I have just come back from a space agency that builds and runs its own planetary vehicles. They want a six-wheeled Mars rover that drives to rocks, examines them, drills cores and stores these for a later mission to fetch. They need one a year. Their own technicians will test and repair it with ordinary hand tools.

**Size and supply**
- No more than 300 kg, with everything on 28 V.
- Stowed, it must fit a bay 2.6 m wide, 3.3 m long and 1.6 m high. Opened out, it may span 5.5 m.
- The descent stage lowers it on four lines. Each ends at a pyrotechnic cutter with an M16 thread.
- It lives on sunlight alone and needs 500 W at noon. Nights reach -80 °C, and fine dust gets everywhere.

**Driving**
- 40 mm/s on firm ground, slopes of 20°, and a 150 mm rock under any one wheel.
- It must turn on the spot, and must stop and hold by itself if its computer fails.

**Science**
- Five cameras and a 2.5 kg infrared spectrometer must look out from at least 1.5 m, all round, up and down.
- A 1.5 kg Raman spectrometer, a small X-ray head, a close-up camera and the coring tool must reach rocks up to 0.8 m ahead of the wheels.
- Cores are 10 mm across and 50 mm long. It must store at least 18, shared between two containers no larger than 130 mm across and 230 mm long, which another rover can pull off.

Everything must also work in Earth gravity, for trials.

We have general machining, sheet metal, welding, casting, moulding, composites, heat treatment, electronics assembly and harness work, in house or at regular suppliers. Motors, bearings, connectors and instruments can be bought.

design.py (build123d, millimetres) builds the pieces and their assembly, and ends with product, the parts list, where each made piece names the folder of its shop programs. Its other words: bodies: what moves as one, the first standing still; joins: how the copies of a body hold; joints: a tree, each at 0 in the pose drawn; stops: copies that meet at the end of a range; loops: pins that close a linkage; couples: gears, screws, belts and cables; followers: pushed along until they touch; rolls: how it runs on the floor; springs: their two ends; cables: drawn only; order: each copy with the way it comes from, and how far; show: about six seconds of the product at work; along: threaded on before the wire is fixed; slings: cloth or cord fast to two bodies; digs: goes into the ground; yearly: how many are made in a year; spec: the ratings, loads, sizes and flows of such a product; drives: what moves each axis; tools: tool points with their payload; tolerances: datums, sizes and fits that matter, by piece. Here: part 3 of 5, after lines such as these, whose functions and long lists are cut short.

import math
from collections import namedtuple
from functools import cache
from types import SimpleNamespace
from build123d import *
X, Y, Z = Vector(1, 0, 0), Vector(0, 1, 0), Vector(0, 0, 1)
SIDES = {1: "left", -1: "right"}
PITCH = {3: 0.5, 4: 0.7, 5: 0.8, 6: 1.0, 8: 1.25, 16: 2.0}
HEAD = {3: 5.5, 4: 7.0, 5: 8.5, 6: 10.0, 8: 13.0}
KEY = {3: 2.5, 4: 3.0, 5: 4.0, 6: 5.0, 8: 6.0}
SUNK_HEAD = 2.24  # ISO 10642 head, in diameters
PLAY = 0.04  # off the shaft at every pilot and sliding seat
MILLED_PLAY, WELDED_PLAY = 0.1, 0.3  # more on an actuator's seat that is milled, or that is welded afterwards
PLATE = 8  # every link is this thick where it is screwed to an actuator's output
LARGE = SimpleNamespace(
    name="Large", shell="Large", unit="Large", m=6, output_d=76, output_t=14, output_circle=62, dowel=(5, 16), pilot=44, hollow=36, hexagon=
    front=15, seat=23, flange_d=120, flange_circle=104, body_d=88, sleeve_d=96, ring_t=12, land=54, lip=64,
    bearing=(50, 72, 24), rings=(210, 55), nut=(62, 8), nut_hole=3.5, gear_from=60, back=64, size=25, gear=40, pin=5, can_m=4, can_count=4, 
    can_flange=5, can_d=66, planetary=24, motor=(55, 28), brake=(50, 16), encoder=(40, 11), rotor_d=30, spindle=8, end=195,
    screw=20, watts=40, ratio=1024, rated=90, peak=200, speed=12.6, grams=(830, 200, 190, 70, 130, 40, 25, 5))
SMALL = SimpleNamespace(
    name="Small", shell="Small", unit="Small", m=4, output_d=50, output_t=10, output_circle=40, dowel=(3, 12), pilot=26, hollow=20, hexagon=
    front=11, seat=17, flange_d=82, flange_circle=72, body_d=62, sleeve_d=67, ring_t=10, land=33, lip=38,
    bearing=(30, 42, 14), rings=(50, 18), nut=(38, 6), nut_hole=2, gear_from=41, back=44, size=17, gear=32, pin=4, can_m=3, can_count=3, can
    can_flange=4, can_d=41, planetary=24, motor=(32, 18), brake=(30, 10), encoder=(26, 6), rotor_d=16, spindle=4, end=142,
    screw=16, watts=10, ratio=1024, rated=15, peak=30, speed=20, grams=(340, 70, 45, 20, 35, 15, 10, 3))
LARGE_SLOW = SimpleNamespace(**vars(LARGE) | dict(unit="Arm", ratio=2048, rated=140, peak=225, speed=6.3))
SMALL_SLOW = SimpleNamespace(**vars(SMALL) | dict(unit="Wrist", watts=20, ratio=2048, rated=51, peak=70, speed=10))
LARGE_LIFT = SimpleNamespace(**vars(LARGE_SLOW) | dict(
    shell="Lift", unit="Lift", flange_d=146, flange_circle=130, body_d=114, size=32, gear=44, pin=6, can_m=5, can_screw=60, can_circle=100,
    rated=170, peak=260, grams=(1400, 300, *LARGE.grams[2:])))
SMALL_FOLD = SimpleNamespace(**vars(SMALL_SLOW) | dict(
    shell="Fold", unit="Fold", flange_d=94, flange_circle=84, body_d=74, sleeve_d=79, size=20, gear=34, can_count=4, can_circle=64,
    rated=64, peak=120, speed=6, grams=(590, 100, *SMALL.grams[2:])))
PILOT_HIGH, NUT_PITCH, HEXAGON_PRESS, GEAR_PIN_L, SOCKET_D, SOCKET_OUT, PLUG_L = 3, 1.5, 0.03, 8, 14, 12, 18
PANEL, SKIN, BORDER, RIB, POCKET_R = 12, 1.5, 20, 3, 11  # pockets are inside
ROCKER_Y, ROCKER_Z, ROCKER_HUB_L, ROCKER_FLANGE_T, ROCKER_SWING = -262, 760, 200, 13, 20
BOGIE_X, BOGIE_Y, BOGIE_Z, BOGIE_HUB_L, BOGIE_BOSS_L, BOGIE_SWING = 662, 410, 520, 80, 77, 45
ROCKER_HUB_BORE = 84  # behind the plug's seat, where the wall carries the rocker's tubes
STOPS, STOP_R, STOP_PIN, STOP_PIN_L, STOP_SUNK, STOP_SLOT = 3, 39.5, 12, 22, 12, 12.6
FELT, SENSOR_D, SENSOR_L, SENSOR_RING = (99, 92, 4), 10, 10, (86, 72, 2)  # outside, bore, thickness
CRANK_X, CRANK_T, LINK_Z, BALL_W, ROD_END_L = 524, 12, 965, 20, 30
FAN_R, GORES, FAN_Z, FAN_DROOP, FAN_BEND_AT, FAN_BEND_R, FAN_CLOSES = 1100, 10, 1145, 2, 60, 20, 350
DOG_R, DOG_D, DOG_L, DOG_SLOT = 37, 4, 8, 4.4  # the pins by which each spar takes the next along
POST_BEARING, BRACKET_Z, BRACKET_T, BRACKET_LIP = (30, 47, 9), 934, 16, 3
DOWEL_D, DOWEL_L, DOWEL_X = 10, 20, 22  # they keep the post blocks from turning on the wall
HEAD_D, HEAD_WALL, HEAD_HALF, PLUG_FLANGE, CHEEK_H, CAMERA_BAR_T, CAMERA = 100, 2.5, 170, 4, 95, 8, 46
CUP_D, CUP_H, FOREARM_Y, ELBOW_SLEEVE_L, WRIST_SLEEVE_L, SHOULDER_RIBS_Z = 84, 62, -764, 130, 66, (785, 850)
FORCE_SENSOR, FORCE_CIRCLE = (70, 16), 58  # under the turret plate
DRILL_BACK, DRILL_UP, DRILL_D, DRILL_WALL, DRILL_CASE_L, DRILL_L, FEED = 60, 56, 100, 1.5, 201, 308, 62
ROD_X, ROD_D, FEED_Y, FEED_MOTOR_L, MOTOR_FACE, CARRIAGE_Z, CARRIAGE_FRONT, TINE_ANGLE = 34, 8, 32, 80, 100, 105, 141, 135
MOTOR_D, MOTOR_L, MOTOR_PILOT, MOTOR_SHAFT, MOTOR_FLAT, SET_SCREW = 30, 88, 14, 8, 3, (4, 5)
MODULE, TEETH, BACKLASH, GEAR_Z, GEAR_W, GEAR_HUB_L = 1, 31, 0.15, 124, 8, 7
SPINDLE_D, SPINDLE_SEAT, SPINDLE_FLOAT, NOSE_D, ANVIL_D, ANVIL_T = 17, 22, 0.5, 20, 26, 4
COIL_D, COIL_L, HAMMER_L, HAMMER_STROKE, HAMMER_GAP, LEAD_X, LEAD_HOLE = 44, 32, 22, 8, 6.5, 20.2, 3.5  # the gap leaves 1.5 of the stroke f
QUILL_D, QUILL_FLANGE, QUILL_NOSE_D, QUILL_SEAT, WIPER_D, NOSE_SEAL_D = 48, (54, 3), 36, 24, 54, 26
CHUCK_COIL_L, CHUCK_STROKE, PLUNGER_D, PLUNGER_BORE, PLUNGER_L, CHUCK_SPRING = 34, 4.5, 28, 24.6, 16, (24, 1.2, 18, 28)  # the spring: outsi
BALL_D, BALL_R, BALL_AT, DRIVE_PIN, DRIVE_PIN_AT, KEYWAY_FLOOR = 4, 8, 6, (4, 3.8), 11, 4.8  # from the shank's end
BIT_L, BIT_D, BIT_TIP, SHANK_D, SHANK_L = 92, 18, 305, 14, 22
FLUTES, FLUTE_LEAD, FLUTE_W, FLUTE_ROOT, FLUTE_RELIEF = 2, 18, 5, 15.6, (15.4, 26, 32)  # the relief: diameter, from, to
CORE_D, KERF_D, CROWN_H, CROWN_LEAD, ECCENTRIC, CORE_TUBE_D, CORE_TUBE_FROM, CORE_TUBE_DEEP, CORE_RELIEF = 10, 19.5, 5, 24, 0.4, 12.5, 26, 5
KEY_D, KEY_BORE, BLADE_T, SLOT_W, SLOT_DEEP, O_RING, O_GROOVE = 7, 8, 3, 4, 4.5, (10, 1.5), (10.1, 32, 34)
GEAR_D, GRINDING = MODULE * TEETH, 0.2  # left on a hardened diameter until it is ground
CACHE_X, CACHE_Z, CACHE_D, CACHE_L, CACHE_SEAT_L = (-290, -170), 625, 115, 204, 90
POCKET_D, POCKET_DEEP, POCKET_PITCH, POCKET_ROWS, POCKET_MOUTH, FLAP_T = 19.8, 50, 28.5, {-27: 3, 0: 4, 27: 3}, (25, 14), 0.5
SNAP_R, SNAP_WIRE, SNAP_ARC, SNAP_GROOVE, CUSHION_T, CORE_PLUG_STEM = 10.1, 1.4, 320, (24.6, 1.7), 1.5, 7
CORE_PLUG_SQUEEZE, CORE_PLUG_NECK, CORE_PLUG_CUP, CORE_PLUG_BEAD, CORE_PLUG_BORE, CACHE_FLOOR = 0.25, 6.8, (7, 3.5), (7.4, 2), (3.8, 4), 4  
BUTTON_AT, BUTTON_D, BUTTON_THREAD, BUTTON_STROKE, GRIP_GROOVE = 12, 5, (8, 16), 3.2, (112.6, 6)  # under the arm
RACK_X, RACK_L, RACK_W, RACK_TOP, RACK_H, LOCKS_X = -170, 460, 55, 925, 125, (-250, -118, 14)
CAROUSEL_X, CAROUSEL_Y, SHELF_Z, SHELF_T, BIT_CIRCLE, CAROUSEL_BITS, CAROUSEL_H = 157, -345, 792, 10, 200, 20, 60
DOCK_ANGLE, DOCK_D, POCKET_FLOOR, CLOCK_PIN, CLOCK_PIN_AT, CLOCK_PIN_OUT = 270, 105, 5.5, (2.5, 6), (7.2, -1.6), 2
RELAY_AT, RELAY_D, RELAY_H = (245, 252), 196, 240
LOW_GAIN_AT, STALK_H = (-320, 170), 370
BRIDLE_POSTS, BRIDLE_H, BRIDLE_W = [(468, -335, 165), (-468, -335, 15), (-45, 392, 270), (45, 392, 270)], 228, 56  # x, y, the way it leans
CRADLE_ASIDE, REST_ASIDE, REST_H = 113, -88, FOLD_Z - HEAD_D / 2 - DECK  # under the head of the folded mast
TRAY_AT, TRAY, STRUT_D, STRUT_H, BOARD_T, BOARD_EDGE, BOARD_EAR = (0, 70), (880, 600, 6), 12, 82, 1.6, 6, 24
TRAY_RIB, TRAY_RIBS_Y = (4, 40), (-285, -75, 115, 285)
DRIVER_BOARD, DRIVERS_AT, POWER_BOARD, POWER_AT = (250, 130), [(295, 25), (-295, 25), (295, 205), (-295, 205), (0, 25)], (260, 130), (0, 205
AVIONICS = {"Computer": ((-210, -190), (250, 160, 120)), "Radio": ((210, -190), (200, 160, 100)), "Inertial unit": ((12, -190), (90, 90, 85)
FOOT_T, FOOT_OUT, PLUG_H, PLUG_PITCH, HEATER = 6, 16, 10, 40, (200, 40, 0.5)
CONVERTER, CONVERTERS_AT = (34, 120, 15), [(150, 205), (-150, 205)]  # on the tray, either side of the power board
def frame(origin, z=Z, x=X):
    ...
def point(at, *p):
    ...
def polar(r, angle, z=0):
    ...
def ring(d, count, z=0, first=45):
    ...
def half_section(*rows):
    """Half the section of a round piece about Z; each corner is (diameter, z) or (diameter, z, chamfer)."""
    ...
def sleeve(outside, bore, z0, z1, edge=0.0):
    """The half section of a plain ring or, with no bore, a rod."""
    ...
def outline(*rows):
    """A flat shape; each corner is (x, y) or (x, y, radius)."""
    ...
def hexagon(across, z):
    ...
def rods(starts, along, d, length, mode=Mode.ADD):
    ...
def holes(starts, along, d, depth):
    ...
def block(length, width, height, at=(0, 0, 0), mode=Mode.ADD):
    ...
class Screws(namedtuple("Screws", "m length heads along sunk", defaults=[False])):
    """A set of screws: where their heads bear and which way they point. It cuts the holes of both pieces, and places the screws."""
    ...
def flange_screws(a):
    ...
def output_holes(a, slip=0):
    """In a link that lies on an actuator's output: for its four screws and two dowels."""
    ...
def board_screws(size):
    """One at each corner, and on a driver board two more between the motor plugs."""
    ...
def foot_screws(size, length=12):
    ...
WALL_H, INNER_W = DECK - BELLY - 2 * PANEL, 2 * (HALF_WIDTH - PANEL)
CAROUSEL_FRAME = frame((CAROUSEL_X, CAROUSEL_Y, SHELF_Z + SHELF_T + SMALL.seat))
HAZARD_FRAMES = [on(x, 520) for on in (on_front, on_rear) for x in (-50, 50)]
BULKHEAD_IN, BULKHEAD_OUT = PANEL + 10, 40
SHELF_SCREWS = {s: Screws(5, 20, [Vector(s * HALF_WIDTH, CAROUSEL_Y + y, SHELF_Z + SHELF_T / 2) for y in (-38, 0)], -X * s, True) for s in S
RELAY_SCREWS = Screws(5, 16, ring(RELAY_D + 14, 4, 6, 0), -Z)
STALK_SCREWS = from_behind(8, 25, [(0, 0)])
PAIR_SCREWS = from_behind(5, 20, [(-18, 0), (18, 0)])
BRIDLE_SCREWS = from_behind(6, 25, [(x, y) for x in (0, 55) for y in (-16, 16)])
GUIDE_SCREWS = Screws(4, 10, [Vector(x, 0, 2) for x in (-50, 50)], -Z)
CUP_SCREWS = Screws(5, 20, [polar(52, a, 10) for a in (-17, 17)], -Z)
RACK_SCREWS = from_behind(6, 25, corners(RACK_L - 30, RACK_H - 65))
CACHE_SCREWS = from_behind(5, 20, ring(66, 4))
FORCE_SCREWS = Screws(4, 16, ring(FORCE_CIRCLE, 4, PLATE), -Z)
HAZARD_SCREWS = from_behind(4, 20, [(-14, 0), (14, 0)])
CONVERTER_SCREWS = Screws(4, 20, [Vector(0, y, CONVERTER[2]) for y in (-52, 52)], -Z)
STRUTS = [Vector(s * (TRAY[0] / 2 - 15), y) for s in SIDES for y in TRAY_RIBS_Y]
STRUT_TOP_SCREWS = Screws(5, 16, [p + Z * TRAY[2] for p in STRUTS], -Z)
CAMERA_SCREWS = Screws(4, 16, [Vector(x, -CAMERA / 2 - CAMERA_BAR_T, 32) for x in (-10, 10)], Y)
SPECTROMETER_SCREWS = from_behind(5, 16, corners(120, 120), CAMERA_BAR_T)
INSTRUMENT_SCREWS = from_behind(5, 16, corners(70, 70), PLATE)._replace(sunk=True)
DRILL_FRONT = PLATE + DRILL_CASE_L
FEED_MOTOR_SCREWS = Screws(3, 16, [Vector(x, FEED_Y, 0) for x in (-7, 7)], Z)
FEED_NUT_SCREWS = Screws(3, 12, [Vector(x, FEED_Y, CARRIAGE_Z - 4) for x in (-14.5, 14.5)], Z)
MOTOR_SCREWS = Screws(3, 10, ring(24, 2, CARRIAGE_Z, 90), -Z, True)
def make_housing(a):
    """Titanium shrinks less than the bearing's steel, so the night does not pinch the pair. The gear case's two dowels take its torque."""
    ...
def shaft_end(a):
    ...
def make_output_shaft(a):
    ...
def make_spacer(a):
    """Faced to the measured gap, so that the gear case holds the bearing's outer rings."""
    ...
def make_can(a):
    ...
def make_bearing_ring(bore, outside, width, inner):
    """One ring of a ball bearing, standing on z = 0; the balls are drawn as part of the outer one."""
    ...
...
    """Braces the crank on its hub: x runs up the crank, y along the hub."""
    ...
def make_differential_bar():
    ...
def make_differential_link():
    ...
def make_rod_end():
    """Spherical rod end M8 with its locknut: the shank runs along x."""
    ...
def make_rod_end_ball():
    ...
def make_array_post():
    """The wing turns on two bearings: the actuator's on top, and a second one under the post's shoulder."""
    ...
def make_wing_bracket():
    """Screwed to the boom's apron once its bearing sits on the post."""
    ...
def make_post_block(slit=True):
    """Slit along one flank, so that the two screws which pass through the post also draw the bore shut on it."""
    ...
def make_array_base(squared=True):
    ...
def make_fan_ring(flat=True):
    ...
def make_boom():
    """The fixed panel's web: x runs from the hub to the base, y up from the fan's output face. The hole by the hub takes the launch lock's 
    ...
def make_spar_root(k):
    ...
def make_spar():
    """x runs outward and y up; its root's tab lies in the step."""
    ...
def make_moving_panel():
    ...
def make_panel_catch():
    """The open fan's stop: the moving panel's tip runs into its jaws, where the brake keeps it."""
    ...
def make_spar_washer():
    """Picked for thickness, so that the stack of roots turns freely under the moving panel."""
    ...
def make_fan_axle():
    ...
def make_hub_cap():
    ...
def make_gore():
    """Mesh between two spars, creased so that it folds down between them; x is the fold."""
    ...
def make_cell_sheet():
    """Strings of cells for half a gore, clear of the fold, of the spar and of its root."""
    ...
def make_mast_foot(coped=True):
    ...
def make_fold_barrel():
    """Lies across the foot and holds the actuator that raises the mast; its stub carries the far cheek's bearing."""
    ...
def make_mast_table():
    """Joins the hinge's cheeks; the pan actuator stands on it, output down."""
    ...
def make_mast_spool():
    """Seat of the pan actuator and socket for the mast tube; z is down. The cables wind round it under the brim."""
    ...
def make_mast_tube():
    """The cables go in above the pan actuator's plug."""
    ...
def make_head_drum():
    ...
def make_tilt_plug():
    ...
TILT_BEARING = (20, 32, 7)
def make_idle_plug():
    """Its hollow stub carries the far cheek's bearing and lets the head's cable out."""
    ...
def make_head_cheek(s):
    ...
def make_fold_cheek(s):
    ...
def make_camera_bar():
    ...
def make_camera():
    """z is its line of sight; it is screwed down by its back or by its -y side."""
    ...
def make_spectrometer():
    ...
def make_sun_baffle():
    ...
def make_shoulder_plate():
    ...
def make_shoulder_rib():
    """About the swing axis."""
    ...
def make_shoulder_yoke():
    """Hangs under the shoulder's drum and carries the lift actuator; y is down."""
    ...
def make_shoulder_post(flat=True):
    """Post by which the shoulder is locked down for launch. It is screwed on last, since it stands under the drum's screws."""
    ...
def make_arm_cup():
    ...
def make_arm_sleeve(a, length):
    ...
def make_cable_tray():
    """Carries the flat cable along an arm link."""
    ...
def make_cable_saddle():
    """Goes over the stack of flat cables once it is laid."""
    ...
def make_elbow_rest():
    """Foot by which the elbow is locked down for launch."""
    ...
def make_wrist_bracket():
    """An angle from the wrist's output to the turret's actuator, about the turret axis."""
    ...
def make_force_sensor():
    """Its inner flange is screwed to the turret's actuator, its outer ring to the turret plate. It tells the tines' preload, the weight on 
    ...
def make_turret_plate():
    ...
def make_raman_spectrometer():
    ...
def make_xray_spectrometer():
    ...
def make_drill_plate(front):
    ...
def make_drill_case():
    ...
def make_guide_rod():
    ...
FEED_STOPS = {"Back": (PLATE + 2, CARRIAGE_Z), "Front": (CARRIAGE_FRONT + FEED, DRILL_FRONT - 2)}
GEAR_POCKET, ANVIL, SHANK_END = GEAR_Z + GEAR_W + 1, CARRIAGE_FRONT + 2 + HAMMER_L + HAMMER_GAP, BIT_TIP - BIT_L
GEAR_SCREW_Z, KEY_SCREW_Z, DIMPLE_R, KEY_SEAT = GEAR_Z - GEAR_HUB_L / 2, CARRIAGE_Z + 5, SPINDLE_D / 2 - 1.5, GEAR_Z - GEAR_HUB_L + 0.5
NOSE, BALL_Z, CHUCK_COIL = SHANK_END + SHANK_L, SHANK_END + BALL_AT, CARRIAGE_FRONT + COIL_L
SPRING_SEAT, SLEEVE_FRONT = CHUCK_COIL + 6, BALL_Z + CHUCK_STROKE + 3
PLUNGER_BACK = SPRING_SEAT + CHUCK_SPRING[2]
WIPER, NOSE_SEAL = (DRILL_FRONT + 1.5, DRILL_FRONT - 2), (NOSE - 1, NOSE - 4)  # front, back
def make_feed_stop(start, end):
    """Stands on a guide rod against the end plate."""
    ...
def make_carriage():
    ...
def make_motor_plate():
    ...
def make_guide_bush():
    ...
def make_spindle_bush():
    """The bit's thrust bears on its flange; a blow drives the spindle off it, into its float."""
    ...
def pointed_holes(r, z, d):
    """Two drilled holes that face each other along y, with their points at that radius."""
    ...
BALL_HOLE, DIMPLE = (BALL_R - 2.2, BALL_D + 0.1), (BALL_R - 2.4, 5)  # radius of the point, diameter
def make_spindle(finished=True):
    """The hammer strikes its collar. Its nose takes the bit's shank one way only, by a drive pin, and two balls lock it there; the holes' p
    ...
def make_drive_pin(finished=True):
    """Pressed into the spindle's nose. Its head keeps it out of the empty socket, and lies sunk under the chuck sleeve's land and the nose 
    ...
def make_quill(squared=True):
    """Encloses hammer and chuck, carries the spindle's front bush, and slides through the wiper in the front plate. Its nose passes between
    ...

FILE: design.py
def make_nose_bush():
    with BuildPart() as p:
        revolve(sleeve(QUILL_SEAT + 0.06, NOSE_D + 0.08, SLEEVE_FRONT, NOSE_SEAL[1], 0.3), Axis.Z)
    return p.part


def make_chuck_sleeve(finished=True):
    """The spring keeps its land over the balls. Drawn back, it lets them out into its relief, and the bit is free: at the carousel, at the cache, or jammed in rock."""
    land, relief, step_, bore = BALL_Z + 2.5, NOSE_D + 2.4, PLUNGER_BACK + PLUNGER_L, NOSE_D + 0.2 - GRINDING * (not finished)
    with BuildPart() as p:
        revolve(half_section((bore, PLUNGER_BACK, 0.3), (PLUNGER_BORE - 0.15, PLUNGER_BACK, 0.3), (PLUNGER_BORE - 0.15, step_), (PLUNGER_D - 0.4, step_), (PLUNGER_D - 0.4, SLEEVE_FRONT, 0.3),
                             (relief, SLEEVE_FRONT), (relief, land + 1.1), (bore, land - GRINDING / 2 * (not finished))), Axis.Z)
    return p.part


def make_chuck_coil():
    pole, front, clear, anvil = PLUNGER_BACK - CHUCK_STROKE, CHUCK_COIL + CHUCK_COIL_L, NOSE_D + 0.6, ANVIL + ANVIL_T + 2 * SPINDLE_FLOAT
    with BuildPart() as p:
        revolve(half_section((ANVIL_D + 1, CHUCK_COIL), (COIL_D - PLAY, CHUCK_COIL), (COIL_D - PLAY, front, 0.5), (PLUNGER_D + 0.1, front), (PLUNGER_D + 0.1, pole), (PLUNGER_BORE, pole),
                             (PLUNGER_BORE, SPRING_SEAT), (clear, SPRING_SEAT), (clear, anvil), (ANVIL_D + 1, anvil)), Axis.Z)
    return p.part


def gear_outline():
    """Involute teeth of 20 degrees, the first on x."""
    base, tip, root = GEAR_D / 2 * math.cos(math.radians(20)), GEAR_D / 2 + MODULE, GEAR_D / 2 - 1.25 * MODULE
    involute = lambda r: math.sqrt(max(r / base, 1) ** 2 - 1) - math.acos(min(base / r, 1))
    half = lambda r: math.degrees((math.pi * MODULE / 2 - BACKLASH) / GEAR_D + involute(GEAR_D / 2) - involute(r))
    with BuildSketch() as sketch:
        with BuildLine():
            for k in range(TEETH):
                flanks = [[polar(r, 360 * k / TEETH + s * half(r)) for r in (root, GEAR_D / 2 - 0.2 * MODULE, tip)] for s in (-1, 1)]
                for flank in flanks:
                    ThreePointArc(*flank)
                Line(flanks[0][-1], flanks[1][-1])
                Line(flanks[1][0], polar(root, 360 * (k + 1) / TEETH - half(root)))
        make_face()
    return sketch.sketch


def make_gear(bore, hub, finished=True):
    with BuildPart() as p:
        if finished:
            extrude(Pos(0, 0, GEAR_Z) * gear_outline(), GEAR_W, Z)
        else:
            rods([(0, 0, GEAR_Z)], Z, GEAR_D + 2 * MODULE, GEAR_W)
        revolve(half_section((0, GEAR_Z), (hub + 1.6, GEAR_Z), (hub, GEAR_Z - 0.8), (hub, GEAR_Z - GEAR_HUB_L, 0.3), (0, GEAR_Z - GEAR_HUB_L)), Axis.Z)
        holes([(0, 0, GEAR_Z - GEAR_HUB_L)], Z, bore - GRINDING * (not finished), GEAR_HUB_L + GEAR_W)
        holes([(0, 0, GEAR_SCREW_Z)], X, SET_SCREW[0], hub)
    return p.part


def make_key_hub(finished=True):
    """Its slot takes the key's back blade."""
    back = CARRIAGE_Z + 0.5
    with BuildPart() as p:
        revolve(half_section((MOTOR_SHAFT + 0.1, back), (16, back, 0.5), (16, back + 11, 0.5), (10.5, back + 11), (10.5, KEY_SEAT + SLOT_DEEP, 0.5), (0, KEY_SEAT + SLOT_DEEP), (0, back + 8.5), (MOTOR_SHAFT + 0.1, back + 8.5)), Axis.Z)
        if finished:
            block(BLADE_T + 0.2, 16, SLOT_DEEP, (0, 0, KEY_SEAT), Mode.SUBTRACT)
            holes([(0, 0, KEY_SCREW_Z)], X, SET_SCREW[0], 16)
    return p.part


KEY_END, BLADE_LEAD = SHANK_END + CORE_TUBE_FROM + SLOT_DEEP - 0.3, 0.8


def make_key(finished=True):
    """Floats in the spindle as the middle of an Oldham coupling: its two blades stand at right angles, so it turns the eccentric core tube without pressing it aside."""
    back, collar = KEY_SEAT + 0.2, 9.6
    with BuildPart() as p:
        revolve(half_section((0, back), (collar, back, 0.5), (collar, back + 9.5, 0.5), (KEY_D, back + 9.5), (KEY_D, KEY_END), (0, KEY_END)), Axis.Z)
        if finished:
            for s in SIDES:
                block(KEY_D, 2 * KEY_D, SLOT_DEEP + 0.5, (s * (KEY_D + BLADE_T) / 2, 0, back), Mode.SUBTRACT)
                extrude(Plane.YZ * outline((s * BLADE_T / 2, KEY_END - SLOT_DEEP - 1), (s * KEY_D, KEY_END - SLOT_DEEP - 1), (s * KEY_D, KEY_END), (s * (BLADE_T / 2 - BLADE_LEAD), KEY_END),
                                           (s * BLADE_T / 2, KEY_END - BLADE_LEAD)), KEY_D, both=True, mode=Mode.SUBTRACT)
    return p.part


def make_bit(finished=True):
    """Two right-hand flutes of 19 degrees carry the cuttings out. The keyway's flared mouth finds the drive pin. The bore for the core tube is eccentric."""
    end, shank, key = BIT_L - CROWN_H, SHANK_D - 0.06, DRIVE_PIN[0] / 2 + 0.05
    with BuildPart() as p:
        revolve(half_section((KEY_BORE, 0, 0.5), (shank, 0, 2), (shank, SHANK_L), (BIT_D, SHANK_L, 0.3), (BIT_D, end), (0, end), (0, CORE_TUBE_FROM + 1), (KEY_BORE, CORE_TUBE_FROM + 1)), Axis.Z)
        if finished:
            revolve(sleeve(BIT_D + 1, *FLUTE_RELIEF), Axis.Z, mode=Mode.SUBTRACT)
            start = FLUTE_RELIEF[2] - FLUTE_W - 0.5
            turn = sweep(sleeve(BIT_D + 1, FLUTE_ROOT, start, start + FLUTE_W), Edge.make_helix(FLUTE_LEAD, FLUTE_LEAD, BIT_D / 2, (0, 0, start)), is_frenet=True, mode=Mode.PRIVATE)
            for k in range(FLUTES):
                for z in range(0, math.ceil(end - start), FLUTE_LEAD):
                    add(turn.moved(Location((0, 0, z), (0, 0, 360 * k / FLUTES))), mode=Mode.SUBTRACT)
            top = DRIVE_PIN_AT + 3
            extrude(Plane.YZ.offset(KEYWAY_FLOOR) * outline((-5.5, -1), (5.5, -1), (key, 6), (key, top, 2), (-key, top, 2), (-key, 6)), 5, X, mode=Mode.SUBTRACT)
            pointed_holes(DIMPLE[0], BALL_AT, DIMPLE[1])
            holes([(ECCENTRIC, 0, CORE_TUBE_FROM)], Z, CORE_TUBE_D, BIT_L)
    return p.part

def make_core_tube(finished=True):
    """Its own eccentric bore lies on the bit's axis while it drills. Half a turn shifts the bore, which bears on the core above the relieved mouth, snaps it and traps it over the crown."""
    back, end, d = CORE_TUBE_FROM + 0.1, BIT_L - CROWN_H - 0.1, CORE_TUBE_D - 0.1 + GRINDING * (not finished)
    with BuildPart() as p:
        revolve(half_section((0, back), (d, back, 0.5), (d, end), (0, end)), Axis.Z)
        if finished:
            revolve(sleeve(BIT_D, *O_GROOVE), Axis.Z, mode=Mode.SUBTRACT)
            holes([(-ECCENTRIC, 0, end)], -Z, CORE_D + 0.3, CORE_TUBE_DEEP)
            holes([(-ECCENTRIC, 0, end)], -Z, *CORE_RELIEF)
            block(BIT_D, SLOT_W, SLOT_DEEP, (0, 0, back), Mode.SUBTRACT)
    return p.part


def make_crown():
    """Four teeth, each with an upright face ahead and a bevel behind, and a slot that passes its cuttings to the flutes; the taper leads into the pockets and spreads their rings."""
    back, taper = BIT_L - CROWN_H, 1.2
    with BuildPart() as p:
        revolve(half_section((CORE_D, back), (KERF_D, back), (KERF_D, BIT_L - taper / math.tan(math.radians(CROWN_LEAD))), (KERF_D - 2 * taper, BIT_L), (CORE_D, BIT_L)), Axis.Z)
        gullet = extrude(Plane.YZ.offset(3) * outline((-3, BIT_L), (-3, BIT_L - 2.5), (0, BIT_L - 2.5), (5, BIT_L)), KERF_D / 2, X, mode=Mode.PRIVATE)
        slot = extrude(Pos(0, 0, back) * outline((BIT_D / 2 - 0.5, -3), (KERF_D, -3), (KERF_D, 0), (BIT_D / 2 - 0.5, 0)), CROWN_H, Z, mode=Mode.PRIVATE)
        with PolarLocations(0, 4):
            add([gullet, slot], mode=Mode.SUBTRACT)
    return p.part


def make_tine():
    length = DRILL_L - DRILL_FRONT - PLATE
    with BuildPart() as p:
        revolve(half_section((0, 0), (12, 0, 0.5), (12, length - 28), (2, length), (0, length)), Axis.Z)
        Screws(5, 10, [Vector(0, 0, 0)], Z).tap()
    return p.part


def make_feed_motor():
    with BuildPart() as p:
        rods([(0, FEED_Y, PLATE + 2)], Z, 22, FEED_MOTOR_L)
        holes([(0, FEED_Y, PLATE + 2 + FEED_MOTOR_L)], -Z, 8.06, 20)
        FEED_MOTOR_SCREWS.tap()
    return p.part


def make_feed_screw():
    start = PLATE + FEED_MOTOR_L - 17.9
    with BuildPart() as p:
        rods([(0, FEED_Y, start)], Z, 8, DRILL_FRONT + 5 - start)
    return p.part


def make_feed_nut():
    with BuildPart() as p:
        rods([(0, FEED_Y, CARRIAGE_Z)], Z, 15 - PLAY, 24)
        block(36, 17, 4, (0, FEED_Y, CARRIAGE_Z - 4))
        holes([(0, FEED_Y, CARRIAGE_Z - 4)], Z, 8.06, 28)
        FEED_NUT_SCREWS.clear(4)
    return p.part


def make_drill_motor():
    back, bore = MOTOR_FACE - MOTOR_L, MOTOR_SHAFT + 0.06
    with BuildPart() as p:
        revolve(half_section((0, back), (MOTOR_D, back, 1), (MOTOR_D, MOTOR_FACE), (MOTOR_PILOT - PLAY, MOTOR_FACE), (MOTOR_PILOT - PLAY, MOTOR_FACE + 2), (bore, MOTOR_FACE + 2),
                             (bore, MOTOR_FACE - 20), (0, MOTOR_FACE - 20)), Axis.Z)
        MOTOR_SCREWS.tap()
    return p.part


def make_drill_motor_shaft(length):
    with BuildPart() as p:
        rods([(0, 0, MOTOR_FACE - 19.9)], Z, MOTOR_SHAFT, length + 19.9)
        block(2, MOTOR_SHAFT, length, (MOTOR_FLAT + 1, 0, CARRIAGE_Z + 1), Mode.SUBTRACT)
    return p.part


def make_hammer_coil():
    """The chuck's lead passes in the groove."""
    face, d = CARRIAGE_FRONT, COIL_D - PLAY
    with BuildPart() as p:
        revolve(half_section((26.1, face), (d, face), (d, face + COIL_L, 0.5), (34, face + COIL_L), (34, face + 2), (26.1, face + 2)), Axis.Z)
        block(LEAD_HOLE, LEAD_HOLE, COIL_L, (LEAD_X + 0.2, 0, face), Mode.SUBTRACT)
    return p.part


def make_hammer():
    with BuildPart() as p:
        revolve(sleeve(33.9, 21, CARRIAGE_FRONT + 2, ANVIL - HAMMER_GAP), Axis.Z)
    return p.part


# ---------------------------------------------------------------- bits and cache

def make_lock_beam():
    """Carries the turret's launch locks; z stands out from the front wall, y is up."""
    with BuildPart() as p:
        extrude(Plane.XZ * outline((-RACK_L / 2, 0), (RACK_L / 2, 0), (RACK_L / 2, RACK_W, 14), (-RACK_L / 2, RACK_W, 14)), RACK_H / 2, both=True)
        holes([(x - RACK_X, RACK_H / 2, RACK_W / 2) for x in LOCKS_X], -Y, 24, 75)
        with BuildSketch(Plane.XY.offset(RACK_W)):
            for x in LOCKS_X:
                with Locations((x - RACK_X - 66, 0)):
                    RectangleRounded(94, RACK_H - 14, 10)
        extrude(amount=4 - RACK_W, mode=Mode.SUBTRACT)
        RACK_SCREWS.tap()
    return p.part


def make_turret_lock():
    """Socket of a launch lock; the turret swings out over it."""
    with BuildPart() as p:
        revolve(half_section((0, -70), (24 - 0.1, -70, 1), (24 - 0.1, 0), (52, 0, 0.5), (52, 11, 2), (30, 11), (16, 3), (16, -66), (0, -66)), Axis.Z)
    return p.part


def bit_frames():
    """The bits stand on their crowns, all turned alike toward the rim."""
    return [frame(p, -Z, Vector(p.X, p.Y)) for p in ring(BIT_CIRCLE, CAROUSEL_BITS, POCKET_FLOOR + BIT_L, DOCK_ANGLE)]


def make_carousel():
    """A pin in each pocket's floor stands between two of the crown's teeth, so that the keyway comes to the dock as the spindle expects it."""
    with BuildPart() as p:
        revolve(half_section((SMALL.pilot, 0, 0.5), (BIT_CIRCLE + 26, 0, 1), (BIT_CIRCLE + 26, CAROUSEL_H, 1), (BIT_CIRCLE - 26, CAROUSEL_H, 1), (BIT_CIRCLE - 26, PLATE), (SMALL.pilot, PLATE, 0.5)), Axis.Z)
        output_holes(SMALL)
        holes(ring(BIT_CIRCLE, CAROUSEL_BITS, CAROUSEL_H, DOCK_ANGLE), -Z, POCKET_D, CAROUSEL_H - POCKET_FLOOR)
        holes([point(at, *CLOCK_PIN_AT, BIT_L) for at in bit_frames()], -Z, CLOCK_PIN[0], POCKET_FLOOR)
    return p.part


def make_bit_keeper():
    """Under the deck, it keeps the bits from jumping off their pins."""
    with BuildPart() as p:
        revolve(sleeve(BIT_CIRCLE + 20, BIT_CIRCLE - 20, 0, 1), Axis.Z)
        holes([polar(BIT_CIRCLE / 2, DOCK_ANGLE)], Z, DOCK_D, 1)
    return p.part


def make_carousel_shelf():
    with BuildPart() as p:
        block(INNER_W, 100, SHELF_T, (-CAROUSEL_X, 0, -SMALL.seat - SHELF_T))
        holes([(0, 0, -SMALL.seat)], -Z, SMALL.body_d + MILLED_PLAY, SHELF_T)
        with BuildSketch(Plane.XY.offset(-SMALL.seat)):
            with Locations((-490, 0), (-210, 0), (175, 0)):
                SlotOverall(240, 64)
        extrude(amount=-SHELF_T, mode=Mode.SUBTRACT)
        flange_screws(SMALL).tap_through()
        for screws in SHELF_SCREWS.values():
            screws.seen_from(CAROUSEL_FRAME).tap()
    return p.part


def make_dust_flap():
    """Closes the carousel's port; bit and tines push through its slits."""
    with BuildPart() as p:
        with BuildSketch():
            Circle(DOCK_D / 2 + 10)
            for angle in (0, 90):
                SlotOverall(DOCK_D - 2, 1, rotation=angle, mode=Mode.SUBTRACT)
        extrude(amount=1)
    return p.part


def pockets(z):
    """In rows across the line of the drill's tines, which then pass between the bits already stored."""
    return [Vector(row, POCKET_PITCH * (k - (count - 1) / 2), z).rotate(Axis.Z, 180 - TINE_ANGLE) for row, count in POCKET_ROWS.items() for k in range(count)]


POCKET_BOTTOM, FUNNEL_L = CACHE_L - POCKET_DEEP, (POCKET_MOUTH[0] - POCKET_D) / 2 / math.tan(math.radians(30))
SNAP_Z, BUTTON_R = POCKET_BOTTOM + CROWN_H + 0.3, CACHE_D / 2 - 3.5


def make_cache_seat():
    """Its shoulder takes the push of each bit."""
    face = CACHE_SEAT_L
    with BuildPart() as p:
        revolve(half_section((52, 0, 0.5), (80, 0, 0.5), (80, face - 14), (CACHE_D, face - 3), (CACHE_D, face), (CACHE_D - 6.1, face), (CACHE_D - 6.1, face + 24, 1), (CACHE_D - 26, face + 24, 0.5),
                             (CACHE_D - 26, face - 2), (72, face - 10), (72, 20), (52, 20)), Axis.Z)
        CACHE_SCREWS.tap()
        holes([(0, 0, face + BUTTON_AT)], -Y, BUTTON_THREAD[0], CACHE_D)
    return p.part


def make_release_plunger():
    """z runs outward from its face."""
    d, length = BUTTON_THREAD
    with BuildPart() as p:
        revolve(half_section((0, -length), (d, -length, 0.6), (d, 0), (BUTTON_D + 0.05, 0), (BUTTON_D + 0.05, -6 - BUTTON_STROKE), (0, -6 - BUTTON_STROKE)), Axis.Z)
    return p.part


def make_release_button():
    with BuildPart() as p:
        revolve(half_section((0, -6), (BUTTON_D, -6), (BUTTON_D, CACHE_D / 2 - BUTTON_R, 0.8), (0, CACHE_D / 2 - BUTTON_R)), Axis.Z)
    return p.part


def make_cache_canister(drilled=True):
    """Each core stays in its bit, which the drill leaves in a pocket; the mouth has room for the flap's petals, and a funnel under it.
    A fetch rover grips the groove, presses the button in it, and draws the canister off."""
    floor, (groove, width), neck = POCKET_BOTTOM - CACHE_FLOOR, GRIP_GROOVE, CACHE_L - POCKET_MOUTH[1]
    with BuildPart() as p:
        revolve(half_section((CACHE_D - 6, 0, 0.5), (CACHE_D, 0, 1), (CACHE_D, CACHE_L, 0.5), (0, CACHE_L), (0, floor), (CACHE_D - 6, floor)), Axis.Z)
        if drilled:
            revolve(sleeve(CACHE_D + 1, groove, BUTTON_AT - width / 2, BUTTON_AT + width / 2), Axis.Z, mode=Mode.SUBTRACT)
            holes([(0, 0, BUTTON_AT)], -Y, BUTTON_D + 0.2, CACHE_D)
            holes(pockets(CACHE_L), -Z, POCKET_D, POCKET_DEEP)
            holes(pockets(CACHE_L), -Z, *POCKET_MOUTH)
            with Locations(*pockets(neck)):
                Cone(POCKET_D / 2, POCKET_MOUTH[0] / 2, FUNNEL_L, align=(Align.CENTER, Align.CENTER, Align.MAX), mode=Mode.SUBTRACT)
            holes(pockets(SNAP_Z), Z, *SNAP_GROOVE)
            holes(pockets(floor), Z, CORE_PLUG_STEM, CACHE_FLOOR)
    return p.part


def make_snap_ring():
    """The crown's taper spreads it, and it closes behind the crown; its centre line stays outside the groove's edge. A foam ring keeps it centred."""
    with BuildPart() as p:
        with BuildSketch(Plane.XZ):
            with Locations((SNAP_R, 0)):
                Circle(SNAP_WIRE / 2)
        revolve(axis=Axis.Z, revolution_arc=SNAP_ARC)
    return p.part


def make_core_plug(grooved=True):
    """Snaps into a pocket's floor and stops the crown's bore; the core tube's O-ring closes the other end.
    Its cupped nose gives, and is still tight when the night has shrunk it."""
    (bead, bead_l), nose, top = CORE_PLUG_BEAD, CORE_D + CORE_PLUG_SQUEEZE, CROWN_H - 0.5
    end = -CACHE_FLOOR - bead_l
    with BuildPart() as p:
        revolve(half_section((0, end), (CORE_PLUG_STEM - 0.6, end), (bead, end + bead_l / 2), (bead, 0), (nose, 0), (nose, CROWN_H - 2), (CORE_D - 1.5, top), (0, top)), Axis.Z)
        holes([(0, 0, top)], -Z, *CORE_PLUG_CUP)
        holes([(0, 0, end)], Z, *CORE_PLUG_BORE)
        if grooved:
            revolve(sleeve(nose, CORE_PLUG_NECK, -CACHE_FLOOR, 0), Axis.Z, mode=Mode.SUBTRACT)
    return p.part


def make_cache_flap():
    """Keeps the dust out of each pocket until a bit pushes through its slits."""
    with BuildPart() as p:
        with BuildSketch():
            Circle(CACHE_D / 2 - 0.5)
            with Locations(*pockets(0)):
                for angle in (0, 90):
                    SlotOverall(POCKET_MOUTH[0] - 1, 1, rotation=angle, mode=Mode.SUBTRACT)
        extrude(amount=FLAP_T)
    return p.part


# ---------------------------------------------------------------- deck fittings

def make_radome():
    with BuildPart() as p:
        revolve(half_section((RELAY_D - 6, 0, 0.5), (RELAY_D + 28, 0, 0.5), (RELAY_D + 28, 6, 0.5), (RELAY_D, 6), (RELAY_D, RELAY_H, 3), (100, RELAY_H, 0.5), (100, RELAY_H - 4), (RELAY_D - 6, RELAY_H - 4)), Axis.Z)
        RELAY_SCREWS.clear(6)
    return p.part


def make_radome_cap():
    with BuildPart() as p:
        revolve(half_section((0, 42), (22, 42, 3), (30, 26), (96, 8), (116, 4), (116, 0), (99.8, 0), (99.8, -4, 0.5), (90, -4, 0.5), (90, 3), (26, 20), (0, 20)), Axis.Z)
    return p.part


def make_relay_antenna():
    """UHF quadrifilar helix: four bands of half a turn between the ground plane and the feed."""
    r, band, high = RELAY_D / 2 - 10, 30, RELAY_H - 8
    with BuildSketch(Plane.XY.offset(2)) as strip:
        SlotArc(Edge.make_three_point_arc(polar(r, -band / 2), polar(r, 0), polar(r, band / 2)), 2)
    helix = Solid.extrude_linear_with_rotation(strip.face(), (0, 0, 2), (0, 0, high), -180)
    with BuildPart() as p:
        revolve(sleeve(RELAY_D - 7, 0, 0, 4), Axis.Z)
        revolve(sleeve(2 * r + 6, 0, high, RELAY_H - 4), Axis.Z)
        with PolarLocations(0, 4):
            add(helix)
    return p.part


def make_antenna_stalk():
    with BuildPart() as p:
        revolve(half_section((0, 0), (32, 0, 0.5), (32, STALK_H - 26), (76, STALK_H - 12), (76, STALK_H, 2), (0, STALK_H)), Axis.Z)
        STALK_SCREWS.tap()
        Screws(8, 12, [Z * STALK_H], -Z).tap()
    return p.part


def make_low_gain_antenna():
    with BuildPart() as p:
        revolve(half_section((0, -12), (8, -12), (8, 0), (50, 0), (50, 22), (30, 44), (30, 62), (38, 66), (38, 86), (14, 104), (0, 104)), Axis.Z)
    return p.part


PYRO_THREAD = (16, 20)
BRIDLE_SLOPE = (Vector(-28, 0, 26), Vector(30, 0, BRIDLE_H - 10))  # the outer face, from its foot to its top
GUIDE_FRAME = frame((BRIDLE_SLOPE[0] + BRIDLE_SLOPE[1]) / 2, (BRIDLE_SLOPE[1] - BRIDLE_SLOPE[0]).cross(Y), BRIDLE_SLOPE[1] - BRIDLE_SLOPE[0])


def make_bridle_post():
    """The descent stage's bridle is made fast here; x is the way it leans."""
    with BuildPart() as p:
        extrude(Plane.XZ * outline((-28, 0), (84, 0), (84, 26, 8), (70, 60, 30), (80, BRIDLE_H - 50), (80, BRIDLE_H, 8), (34, BRIDLE_H), *[(q.X, q.Z) for q in BRIDLE_SLOPE[::-1]]), BRIDLE_W / 2, both=True)
        for face in (1, -1):
            extrude(Plane.XZ.offset(face * BRIDLE_W / 2) * outline((-17, 32, 9), (68, 32, 9), (62, 60), (69, 165, 9), (22, 165, 9)), -face * (BRIDLE_W / 2 - 4), mode=Mode.SUBTRACT)
        Screws(*PYRO_THREAD, [Vector(80, 0, BRIDLE_H - 28)], -X).tap()
        BRIDLE_SCREWS.tap()
        GUIDE_SCREWS.placed(GUIDE_FRAME).tap()
    return p.part


def make_bridle_guide():
    with BuildPart() as p:
        with BuildSketch():
            RectangleRounded(190, 36, 5)
        extrude(amount=2)
        GUIDE_SCREWS.clear()
    return p.part


def make_bridle_cutter():
    d, length = PYRO_THREAD
    with BuildPart() as p:
        revolve(half_section((0, -length), (d, -length, 1), (d, 0), (24, 0), (24, 40), (38, 50), (38, 100, 4), (0, 100)), Axis.Z)
    return p.part


def make_landing_cup():
    """Cone that guides the descent stage off the deck."""
    with BuildPart() as p:
        revolve(half_section((0, 0), (128, 0, 1), (128, 10, 1), (60, 10), (36, 30), (18, 34), (18, 70, 3), (0, 70)), Axis.Z)
        CUP_SCREWS.clear(10)
    return p.part


def make_calibration_target():
    with BuildPart() as p:
        extrude(Plane.XZ * outline((-45, 0), (45, 0), (45, 8), (-12, 80), (-45, 80)), 28, both=True)
        PAIR_SCREWS.tap()
    return p.part


def make_cradle():
    """The head's drum lies on its two horns for launch, with the lock's pin between them."""
    with BuildPart() as p:
        extrude(Plane.XZ * outline((-62, 0), (62, 0), (62, 12, 4), (36, 12, 6), (30, REST_H, 4), (16, REST_H, 4), (9, 24, 6), (-9, 24, 6), (-16, REST_H, 4), (-30, REST_H, 4), (-36, 12, 6), (-62, 12, 4)), 14, both=True)
        PAIR_SCREWS.tap()
    return p.part


def make_head_rest():
    """Cone on whose rim the other end of the head's drum lies."""
    with BuildPart() as p:
        revolve(half_section((0, -PANEL), (39.9, -PANEL, 1), (39.9, 0), (72, 0, 0.5), (72, 6), (56, REST_H), (48, REST_H), (44, 20), (0, 20)), Axis.Z)
    return p.part


def make_bar_lock():
    with BuildPart() as p:
        extrude(Plane.XZ * outline((-55, 0), (62, 0), (62, 62, 6), (44, 62, 4), (38, 40, 11), (-28, 40, 11), (-34, 58, 4), (-55, 58, 6)), 36, both=True)
        Screws(*PYRO_THREAD, [Vector(0, 0, 40)], -Z).tap()
        PAIR_SCREWS.tap()
    return p.part


# ---------------------------------------------------------------- electronics

def boards():
    """Each board's name, size and place on the tray."""
    return [("Driver board", DRIVER_BOARD, at) for at in DRIVERS_AT] + [("Power board", POWER_BOARD, POWER_AT)]


def make_board(size):
    with BuildPart() as p:
        block(*size, BOARD_T)
        holes(board_screws(size).heads, -Z, 3.2, BOARD_T)
    return p.part


def make_tray():
    """Each board lies over a window, on an ear at each of its screws. The rear cameras' leads come up through the notches."""
    with BuildPart() as p:
        with BuildSketch():
            RectangleRounded(*TRAY[:2], 12)
            for _, size, at in boards():
                x, y, ear = size[0] / 2 + 2, size[1] / 2 + 2, BOARD_EAR
                add(Pos(*at) * outline((x, y - ear), (x - ear, y), (ear - x, y), (-x, y - ear), (-x, ear - y), (ear - x, -y), (x - ear, -y), (x, ear - y)), mode=Mode.SUBTRACT)
                for head in board_screws(size).heads[4:]:
                    with Locations((at[0] + head.X, at[1] + y)):
                        SlotCenterToCenter(2 * (y - head.Y), 9, rotation=90)
            for at, size in AVIONICS.values():
                with Locations(at):
                    RectangleRounded(size[0] - 20, size[1] - 20, 15, mode=Mode.SUBTRACT)
            with Locations(*[(at.position.X, TRAY[1] / 2) for at in HAZARD_FRAMES[2:]]):
                Circle(10, mode=Mode.SUBTRACT)
        extrude(amount=TRAY[2])
        for _, size, at in boards():
            board_screws(size).placed(Pos(*at, TRAY[2])).tap_through()
        for at, size in AVIONICS.values():
            foot_screws(size).placed(Pos(*at, TRAY[2])).tap_through()
        for at in CONVERTERS_AT:
            CONVERTER_SCREWS.placed(Pos(*at, TRAY[2])).tap_through()
        STRUT_TOP_SCREWS.clear()
    return p.part


def make_tray_rib():
    """Spans the tray between two struts."""
    with BuildPart() as p:
        block(2 * STRUTS[0].X - STRUT_D - 2, TRAY_RIB[1], TRAY_RIB[0])
    return p.part


def make_strut():
    """Carries the tray through the floor's lining, and conducts little."""
    with BuildPart() as p:
        rods([(0, 0, 0)], Z, STRUT_D, STRUT_H)
        Screws(5, 10, [Vector(0, 0, 0)], Z).tap()
        Screws(5, 10, [Vector(0, 0, STRUT_H)], -Z).tap()
    return p.part


def make_heater():
    with BuildPart() as p:
        block(*HEATER)
        rods([(0, 0, 0)], Z, 16, 7)
    return p.part


def make_converter():
    """One for each array; the tray takes its heat."""
    with BuildPart() as p:
        block(*CONVERTER)
        CONVERTER_SCREWS.clear()
    return p.part


def make_box(size):
    """A unit in its case, with two feet and a connector on top."""
    with BuildPart() as p:
        block(*size)
        fillet(p.edges().filter_by(Axis.Z), 5)
        block(size[0] + 2 * FOOT_OUT, size[1], FOOT_T)
        block(70, 14, PLUG_H, (0, 0, size[2]))
        foot_screws(size).clear()
    return p.part


# ---------------------------------------------------------------- standard parts

def make_ring(outside, bore, thickness):
    with BuildPart() as p:
        revolve(sleeve(outside, bore, 0, thickness), Axis.Z)
    return p.part


def make_ball(d):
    with BuildPart() as p:
        Sphere(d / 2)
    return p.part


def make_bulkhead_socket():
    """z = 0 is the wall's outer face."""
    with BuildPart() as p:
        revolve(half_section((0, -BULKHEAD_IN), (30, -BULKHEAD_IN), (30, -PANEL - 3), (42, -PANEL - 3), (42, -PANEL), (32, -PANEL), (32, 6, 0.5), (28, 6), (28, 18, 1), (0, 18)), Axis.Z)
    return p.part


def make_bulkhead_nut():
    with BuildPart() as p:
        extrude(hexagon(38, 0), 4)
        holes([(0, 0, 0)], Z, 32, 4)
    return p.part


def make_bulkhead_plug():
    with BuildPart() as p:
        revolve(half_section((0, 18), (28, 18), (28, 8), (36, 8, 1), (36, 28, 2), (28, 28), (26, BULKHEAD_OUT), (0, BULKHEAD_OUT)), Axis.Z)
    return p.part


def make_screw(m, length, sunk):
    """ISO 4762 socket cap screw, or ISO 10642 countersunk."""
    head = SUNK_HEAD * m
    with BuildPart() as p:
        revolve(half_section((0, -length), (m, -length, 0.1 * m), *([(m, (m - head) / 2), (head, 0), (0, 0)] if sunk else [(m, 0), (HEAD[m], 0), (HEAD[m], m, 0.1 * m), (0, m)])), Axis.Z)
        extrude(hexagon(KEY[m] - sunk, 0 if sunk else m), -0.45 * m, mode=Mode.SUBTRACT)
    return p.part


def make_set_screw(m, length):
    with BuildPart() as p:
        revolve(half_section((0, -length), (m, -length, 0.6), (m, 0), (0, 0)), Axis.Z)
        extrude(hexagon(m / 2, 0), -m / 2, mode=Mode.SUBTRACT)
    return p.part


def make_grommet(hole, bore):
    """Slit, and pushed in round the cables once their plugs have passed the hole; the gaps in a bundle are potted against dust."""
    with BuildPart() as p:
        revolve(half_section((bore, -2), (hole + 6, -2), (hole + 6, 0), (hole + 0.3, 0), (hole + 0.3, PANEL - 1, 0.6), (bore, PANEL - 1)), Axis.Z)
    return p.part


def make_pin(d, length):
    with BuildPart() as p:
        revolve(sleeve(d, 0, 0, length, min(0.8, d / 8)), Axis.Z)
    return p.part


def make_o_ring(bore, cord):
    with BuildPart() as p:
        Torus((bore + cord) / 2, cord / 2)
    return p.part


# ---------------------------------------------------------------- the list of pieces

AL, AL_HARD, STAINLESS, HARDENED, BRONZE = "aluminium 6061-T6", "aluminium 7075-T6", "stainless steel 304", "stainless steel 420", "phosphor bronze"
TI = "titanium grade 2"
BLUE, NAVY, GREY, LIGHT, DARK, BLACK, WHITE = (c + " paint" for c in ("#4a78dc", "#34508f", "#8a8a8a", "#d4d4d4", "#3c3c3c", "#121212", "#f2f2f2"))
CREAM, ORANGE, YELLOW, GREEN, CYAN = (c + " paint" for c in ("#f4f2c0", "#e07a30", "#d8d030", "#10a018", "#10b4e0"))
shapes, pieces = {}, {}


def made(name, make, material, finish, *sizes, folder=None):
    shapes[name] = cache(lambda: make(*sizes))
    pieces[name] = {"folder": folder or name.lower().replace(" ", "_").replace("-", "_"), "material": material, "finish": finish}


def bought(name, make, sold_as, *sizes, **facts):
    shapes[name] = cache(lambda: make(*sizes))
    pieces[name] = {"bought": sold_as, **facts}


for a in (LARGE, SMALL):
    n, nut = a.name, -a.seat - a.bearing[2]
    made(f"{n} output shaft", make_output_shaft, TI, "titanium", a)
    made(f"{n} locknut", make_locknut, STAINLESS, "steel", a)
    made(f"{n} spacer", make_spacer, TI, "titanium", a)
    bought(f"{n} dowel", make_pin, "ISO2338 {}x{}".format(*a.dowel), *a.dowel)
    for part, grams in zip(("outer", "inner"), a.rings):
        bought(f"{n} bearing {part} ring", make_bearing_ring, "duplex angular-contact ball bearing {} x {} x {}".format(*a.bearing), *a.bearing, part == "inner", material="steel", finish="steel", grams=grams)
    bought(f"{n} seal", make_seal, f"spring-loaded PTFE shaft seal {a.land} x {a.lip}", a.land, a.lip, -a.front, 2 - a.seat, material="PTFE", finish="white plastic", grams=a.land // 10, flexible=True)
    pieces[f"{n} locknut"]["threads"] = [{"male": False, "d": a.bearing[0], "pitch": NUT_PITCH, "from": [0, 0, nut], "to": [0, 0, nut - a.nut[1]]}]
    pieces[f"{n} output shaft"]["threads"] = [{"male": True, "d": a.bearing[0], "pitch": NUT_PITCH, "from": [0, 0, -shaft_end(a)], "to": [0, 0, nut + 1]}]
for a in (LARGE, SMALL, LARGE_LIFT, SMALL_FOLD):
    made(f"{a.shell} housing", make_housing, TI, DARK, a)
    made(f"{a.shell} can", make_can, AL, DARK, a)
GEARMOTOR = {"gear case": make_gear_case, "gear carrier": make_gear_carrier, "stator": make_stator, "rotor": make_rotor, "brake": make_brake, "encoder": make_encoder,
             "output encoder": make_output_encoder, "heater": make_gear_heater}
for a in (LARGE, SMALL, LARGE_SLOW, SMALL_SLOW, LARGE_LIFT, SMALL_FOLD):
    unit = f"brushless motor 28 V {a.watts} W with planetary and size {a.size} strain wave reducer {a.ratio}:1, spring-applied brake, motor and absolute output encoders, 10 W heater with thermistor"
    for (part, make), grams in zip(GEARMOTOR.items(), a.grams):
        bought(f"{a.unit} {part}", make, unit, a, material="steel", finish="steel", grams=grams)
bought("Motor plug", make_motor_plug, "keyed push-pull plug, 14-way", material="aluminium", finish="aluminium", grams=8)
made("Mobility can", make_can, AL, BLUE, LARGE, folder="large_can")

made("Deck", make_deck, AL, LIGHT)
made("Belly", make_belly, AL, GREY)
made("Front wall", make_front_wall, AL, GREY)
made("Rear wall", make_rear_wall, AL, GREY)
FOAM = "#d8b040 foam"
made("Floor lining", make_floor_lining, "foam", FOAM)
made("Front lining", make_end_lining, "foam", FOAM, True)
made("Rear lining", make_end_lining, "foam", FOAM, False)
made("Lid lining", make_lid_lining, "foam", FOAM)
for s, side in SIDES.items():
    made(f"{side.title()} wall", make_side_wall, AL, GREY, s)
    made(f"{side.title()} lining", make_side_lining, "foam", FOAM, s)
    made(f"{side.title()} front tube", make_tube, TI, BLUE, "front", s)
    made(f"{side.title()} rear tube", make_tube, TI, BLUE, "rear", s)
made("Rocker tube", make_tube, TI, BLUE, "rocker")
made("Middle tube", make_tube, TI, BLUE, "middle")
made("Tyre", make_tyre, AL_HARD, BLACK)
made("Wheel hub", make_wheel_hub, TI, NAVY)
made("Spoke", make_spoke, TI, BLUE)
made("Spoke ring", make_spoke_ring, TI, NAVY)
made("Wheel carrier", make_wheel_carrier, TI, NAVY)
made("Axle stub", make_axle_stub, TI, BLUE)
made("Steering sleeve", make_steering_sleeve, TI, BLUE)
made("Wrap cover", make_wrap_cover, AL, BLUE)
made("Steering drum", make_steering_drum, TI, BLUE)
made("Steering fork", make_steering_fork, TI, BLUE)
made("Rocker pivot", make_rocker_pivot, TI, NAVY)
made("Bogie pivot", make_bogie_pivot, TI, BLUE)
made("Bar pivot", make_bar_pivot, TI, NAVY)
made("Rocker hub", make_pivot_hub, TI, BLUE, ROCKER_HUB_L, ROCKER_SWING, ROCKER_HUB_BORE)
made("Bogie hub", make_pivot_hub, TI, BLUE, BOGIE_HUB_L, BOGIE_SWING)
made("Hub plug", make_hub_plug, TI, BLUE)
made("Pivot bush", make_pivot_bush, BRONZE, "bronze")
made("Pivot cap", make_pivot_cap, AL_HARD, BLUE, False)
made("Bogie cap", make_pivot_cap, AL_HARD, BLUE, True)
made("Pivot seal", make_ring, "felt", "#34508f felt", *FELT)
bought("Angle sensor", make_pin, "absolute magnetic angle sensor 3.3 V, potted, with lead", SENSOR_D, SENSOR_L, material="stainless steel", finish="steel", grams=5)
bought("Sensor ring", make_ring, "magnetic encoder ring {} x {} x {}".format(*SENSOR_RING), *SENSOR_RING, material="steel", finish="blackened steel", grams=20)
made("Rocker collar", make_rocker_collar, TI, BLUE)
made("Front ferrule", make_ferrule, TI, BLUE, "front")
made("Bogie ferrule", make_ferrule, TI, BLUE, "rear")
made("Lock lug", make_lock_lug, TI, NAVY)
made("Crank", make_crank, TI, BLUE)
made("Crank rib", make_crank_rib, TI, BLUE)
made("Differential bar", make_differential_bar, AL_HARD, BLUE)
made("Differential link", make_differential_link, TI, BLUE)
bought("Rod end", make_rod_end, "spherical rod end M8 with locknut and spacers", material="stainless steel", finish="steel", grams=35,
       threads=[{"male": True, "d": 8, "pitch": PITCH[8], "from": [ROD_END_L, 0, 0], "to": [ROD_END_L + 14, 0, 0]}])
bought("Rod end ball", make_rod_end_ball, "spherical rod end M8 with locknut and spacers", material="stainless steel", finish="steel", grams=12)
bought("Stop pin", make_pin, f"ISO2338 {STOP_PIN}x{STOP_PIN_L}", STOP_PIN, STOP_PIN_L)

made("Post block", make_post_block, AL, GREEN)
bought("Dowel", make_pin, f"ISO2338 {DOWEL_D}x{DOWEL_L}", DOWEL_D, DOWEL_L)
made("Array post", make_array_post, TI, GREEN)
made("Array base", make_array_base, AL, CYAN)
made("Boom", make_boom, AL, DARK)
made("Fan ring", make_fan_ring, AL, DARK)
made("Fan axle", make_fan_axle, TI, "titanium")
made("Spar", make_spar, AL, "#24248c paint")

for k in range(1, GORES + 1):
    made(f"Spar root {k}", make_spar_root, AL, "#24248c paint", k)
bought("Spar pin", make_pin, f"ISO2338 {DOG_D}x{DOG_L}", DOG_D, DOG_L)
made("Panel catch", make_panel_catch, AL, DARK)
made("Wing bracket", make_wing_bracket, TI, GREEN)
for part, grams in (("outer", 34), ("inner", 16)):
    bought(f"Post bearing {part} ring", make_bearing_ring, "sealed ball bearing 6906, {} x {} x {}".format(*POST_BEARING), *POST_BEARING, part == "inner", material="steel", finish="steel", grams=grams)
made("Moving panel", make_moving_panel, AL_HARD, DARK)
made("Spar washer", make_spar_washer, "PTFE", "white plastic")
made("Hub cap", make_hub_cap, AL, WHITE)
made("Gore", make_gore, "fabric", "#20207a fabric")
bought("Cell sheet", make_cell_sheet, "flexible triple-junction GaAs solar cell sheet 33 V 15 W", material="PET", finish="#4444ff plastic", grams=110, flexible=True)

made("Mast foot", make_mast_foot, AL, GREY)
made("Fold barrel", make_fold_barrel, AL, DARK)
made("Driven fold cheek", make_fold_cheek, AL, DARK, -1)
made("Idle fold cheek", make_fold_cheek, AL, DARK, 1)
made("Mast table", make_mast_table, AL, DARK)
made("Mast spool", make_mast_spool, AL, "#e8dca0 paint")
made("Mast tube", make_mast_tube, AL, GREY)
made("Head drum", make_head_drum, AL, LIGHT)
made("Tilt plug", make_tilt_plug, AL, GREY)
made("Idle plug", make_idle_plug, AL, GREY)
made("Driven cheek", make_head_cheek, AL, GREY, 1)
made("Idle cheek", make_head_cheek, AL, GREY, -1)
made("Camera bar", make_camera_bar, AL, GREY)
made("Sun baffle", make_sun_baffle, AL, "#d82c2c paint")
for part, grams in (("outer", 12), ("inner", 6)):
    bought(f"Tilt bearing {part} ring", make_bearing_ring, "sealed ball bearing 6804, {} x {} x {}".format(*TILT_BEARING), *TILT_BEARING, part == "inner", material="steel", finish="steel", grams=grams)
bought("Camera", make_camera, "engineering camera 28 V 2 W", material="aluminium", finish="#46605c paint", grams=250, threads=HAZARD_SCREWS.threads(PANEL) + CAMERA_SCREWS.threads(CAMERA_BAR_T))
bought("Infrared spectrometer", make_spectrometer, "near-infrared spectrometer 28 V 8 W", material="aluminium", finish="#c4c4f4 paint", grams=2500, threads=SPECTROMETER_SCREWS.threads(CAMERA_BAR_T))

made("Shoulder plate", make_shoulder_plate, AL, DARK)
made("Shoulder rib", make_shoulder_rib, AL, DARK)
made("Shoulder sleeve", make_steering_sleeve, AL, DARK, False)
made("Shoulder drum", make_steering_drum, AL, DARK)
made("Shoulder yoke", make_shoulder_yoke, AL, DARK)
made("Shoulder post", make_shoulder_post, AL, DARK)
made("Arm cup", make_arm_cup, AL, DARK)
made("Upper arm tube", make_tube, AL, "#b0b0b0 paint", "upper arm")
made("Forearm tube", make_tube, AL, "#b0b0b0 paint", "forearm")
made("Elbow sleeve", make_arm_sleeve, AL, DARK, LARGE, ELBOW_SLEEVE_L)
made("Wrist sleeve", make_arm_sleeve, AL, DARK, SMALL, WRIST_SLEEVE_L)
made("Cable tray", make_cable_tray, AL, ORANGE)
made("Cable saddle", make_cable_saddle, AL, DARK)
made("Elbow rest", make_elbow_rest, AL, YELLOW)
made("Wrist bracket", make_wrist_bracket, AL_HARD, DARK)
made("Turret plate", make_turret_plate, AL_HARD, DARK)
bought("Force sensor", make_force_sensor, "six-axis force sensor 28 V 1 W, 1000 N and 60 N m", material="titanium", finish="titanium", grams=220, threads=FORCE_SCREWS.placed(Pos(0, 0, FORCE_SENSOR[1])).threads(PLATE))
bought("Raman spectrometer", make_raman_spectrometer, "Raman spectrometer 28 V 10 W", material="aluminium", finish="#a8a8a8 paint", grams=1500, threads=INSTRUMENT_SCREWS.threads(PLATE))
bought("X-ray spectrometer", make_xray_spectrometer, "X-ray spectrometer head 28 V 3 W", material="aluminium", finish=YELLOW, grams=250)

made("Drill back plate", make_drill_plate, AL_HARD, "#45456e paint", False)
made("Drill front plate", make_drill_plate, AL_HARD, DARK, True)
made("Drill case", make_drill_case, AL, DARK)
made("Guide rod", make_guide_rod, "hardened shaft steel", "steel")
for end, span in FEED_STOPS.items():
    made(f"{end} feed stop", make_feed_stop, AL, "aluminium", *span)
made("Carriage", make_carriage, AL_HARD, "aluminium")
made("Motor plate", make_motor_plate, AL_HARD, "aluminium")
made("Guide bush", make_guide_bush, BRONZE, "bronze")
made("Spindle bush", make_spindle_bush, BRONZE, "bronze")
made("Spindle", make_spindle, HARDENED, "steel")
made("Spindle gear", make_gear, HARDENED, "steel", SPINDLE_D + 0.05, 24)
made("Pinion", make_gear, HARDENED, "steel", MOTOR_SHAFT + 0.05, 16)
made("Quill", make_quill, AL_HARD, "#3c3c3c aluminium")
made("Nose bush", make_nose_bush, BRONZE, "bronze")
for name, land, bore, span in (("Quill wiper", QUILL_D, WIPER_D, WIPER), ("Nose seal", NOSE_D, NOSE_SEAL_D, NOSE_SEAL)):
    bought(name, make_seal, f"spring-loaded PTFE shaft seal {land} x {bore}", land, bore, *span, material="PTFE", finish="white plastic", grams=land // 20, flexible=True)
made("Chuck sleeve", make_chuck_sleeve, HARDENED, "steel")
made("Chuck spring", make_ring, STAINLESS, "steel", CHUCK_SPRING[0], CHUCK_SPRING[0] - 2 * CHUCK_SPRING[1], CHUCK_SPRING[2])
bought("Chuck ball", make_ball, f"BALL {BALL_D}", BALL_D)
made("Drive pin", make_drive_pin, HARDENED, "steel")
made("Key hub", make_key_hub, HARDENED, "steel")
made("Break-off key", make_key, HARDENED, "steel")
made("Bit", make_bit, STAINLESS, "steel")
made("Core tube", make_core_tube, HARDENED, "steel")
made("Tine", make_tine, STAINLESS, "steel")
bought("Crown", make_crown, f"carbide-tipped coring crown {KERF_D} x {CORE_D}", material="stainless steel", finish="steel", grams=7)
bought("O-ring", make_o_ring, "ORING {}x{}".format(*O_RING), *O_RING)
bought("Set screw", make_set_screw, "ISO4026 M{}x{}".format(*SET_SCREW), *SET_SCREW)
FEED_UNIT, HAMMER_UNIT = "brushless motor 28 V 8 W with gearbox, brake, encoder and ball screw 8 x 1", f"solenoid hammer 28 V 25 W, stroke {HAMMER_STROKE}, with return spring"
bought("Feed motor", make_feed_motor, FEED_UNIT, material="steel", finish="steel", grams=170, threads=FEED_MOTOR_SCREWS.threads(PLATE + 2))
bought("Feed screw", make_feed_screw, FEED_UNIT, material="steel", finish="steel", grams=70)
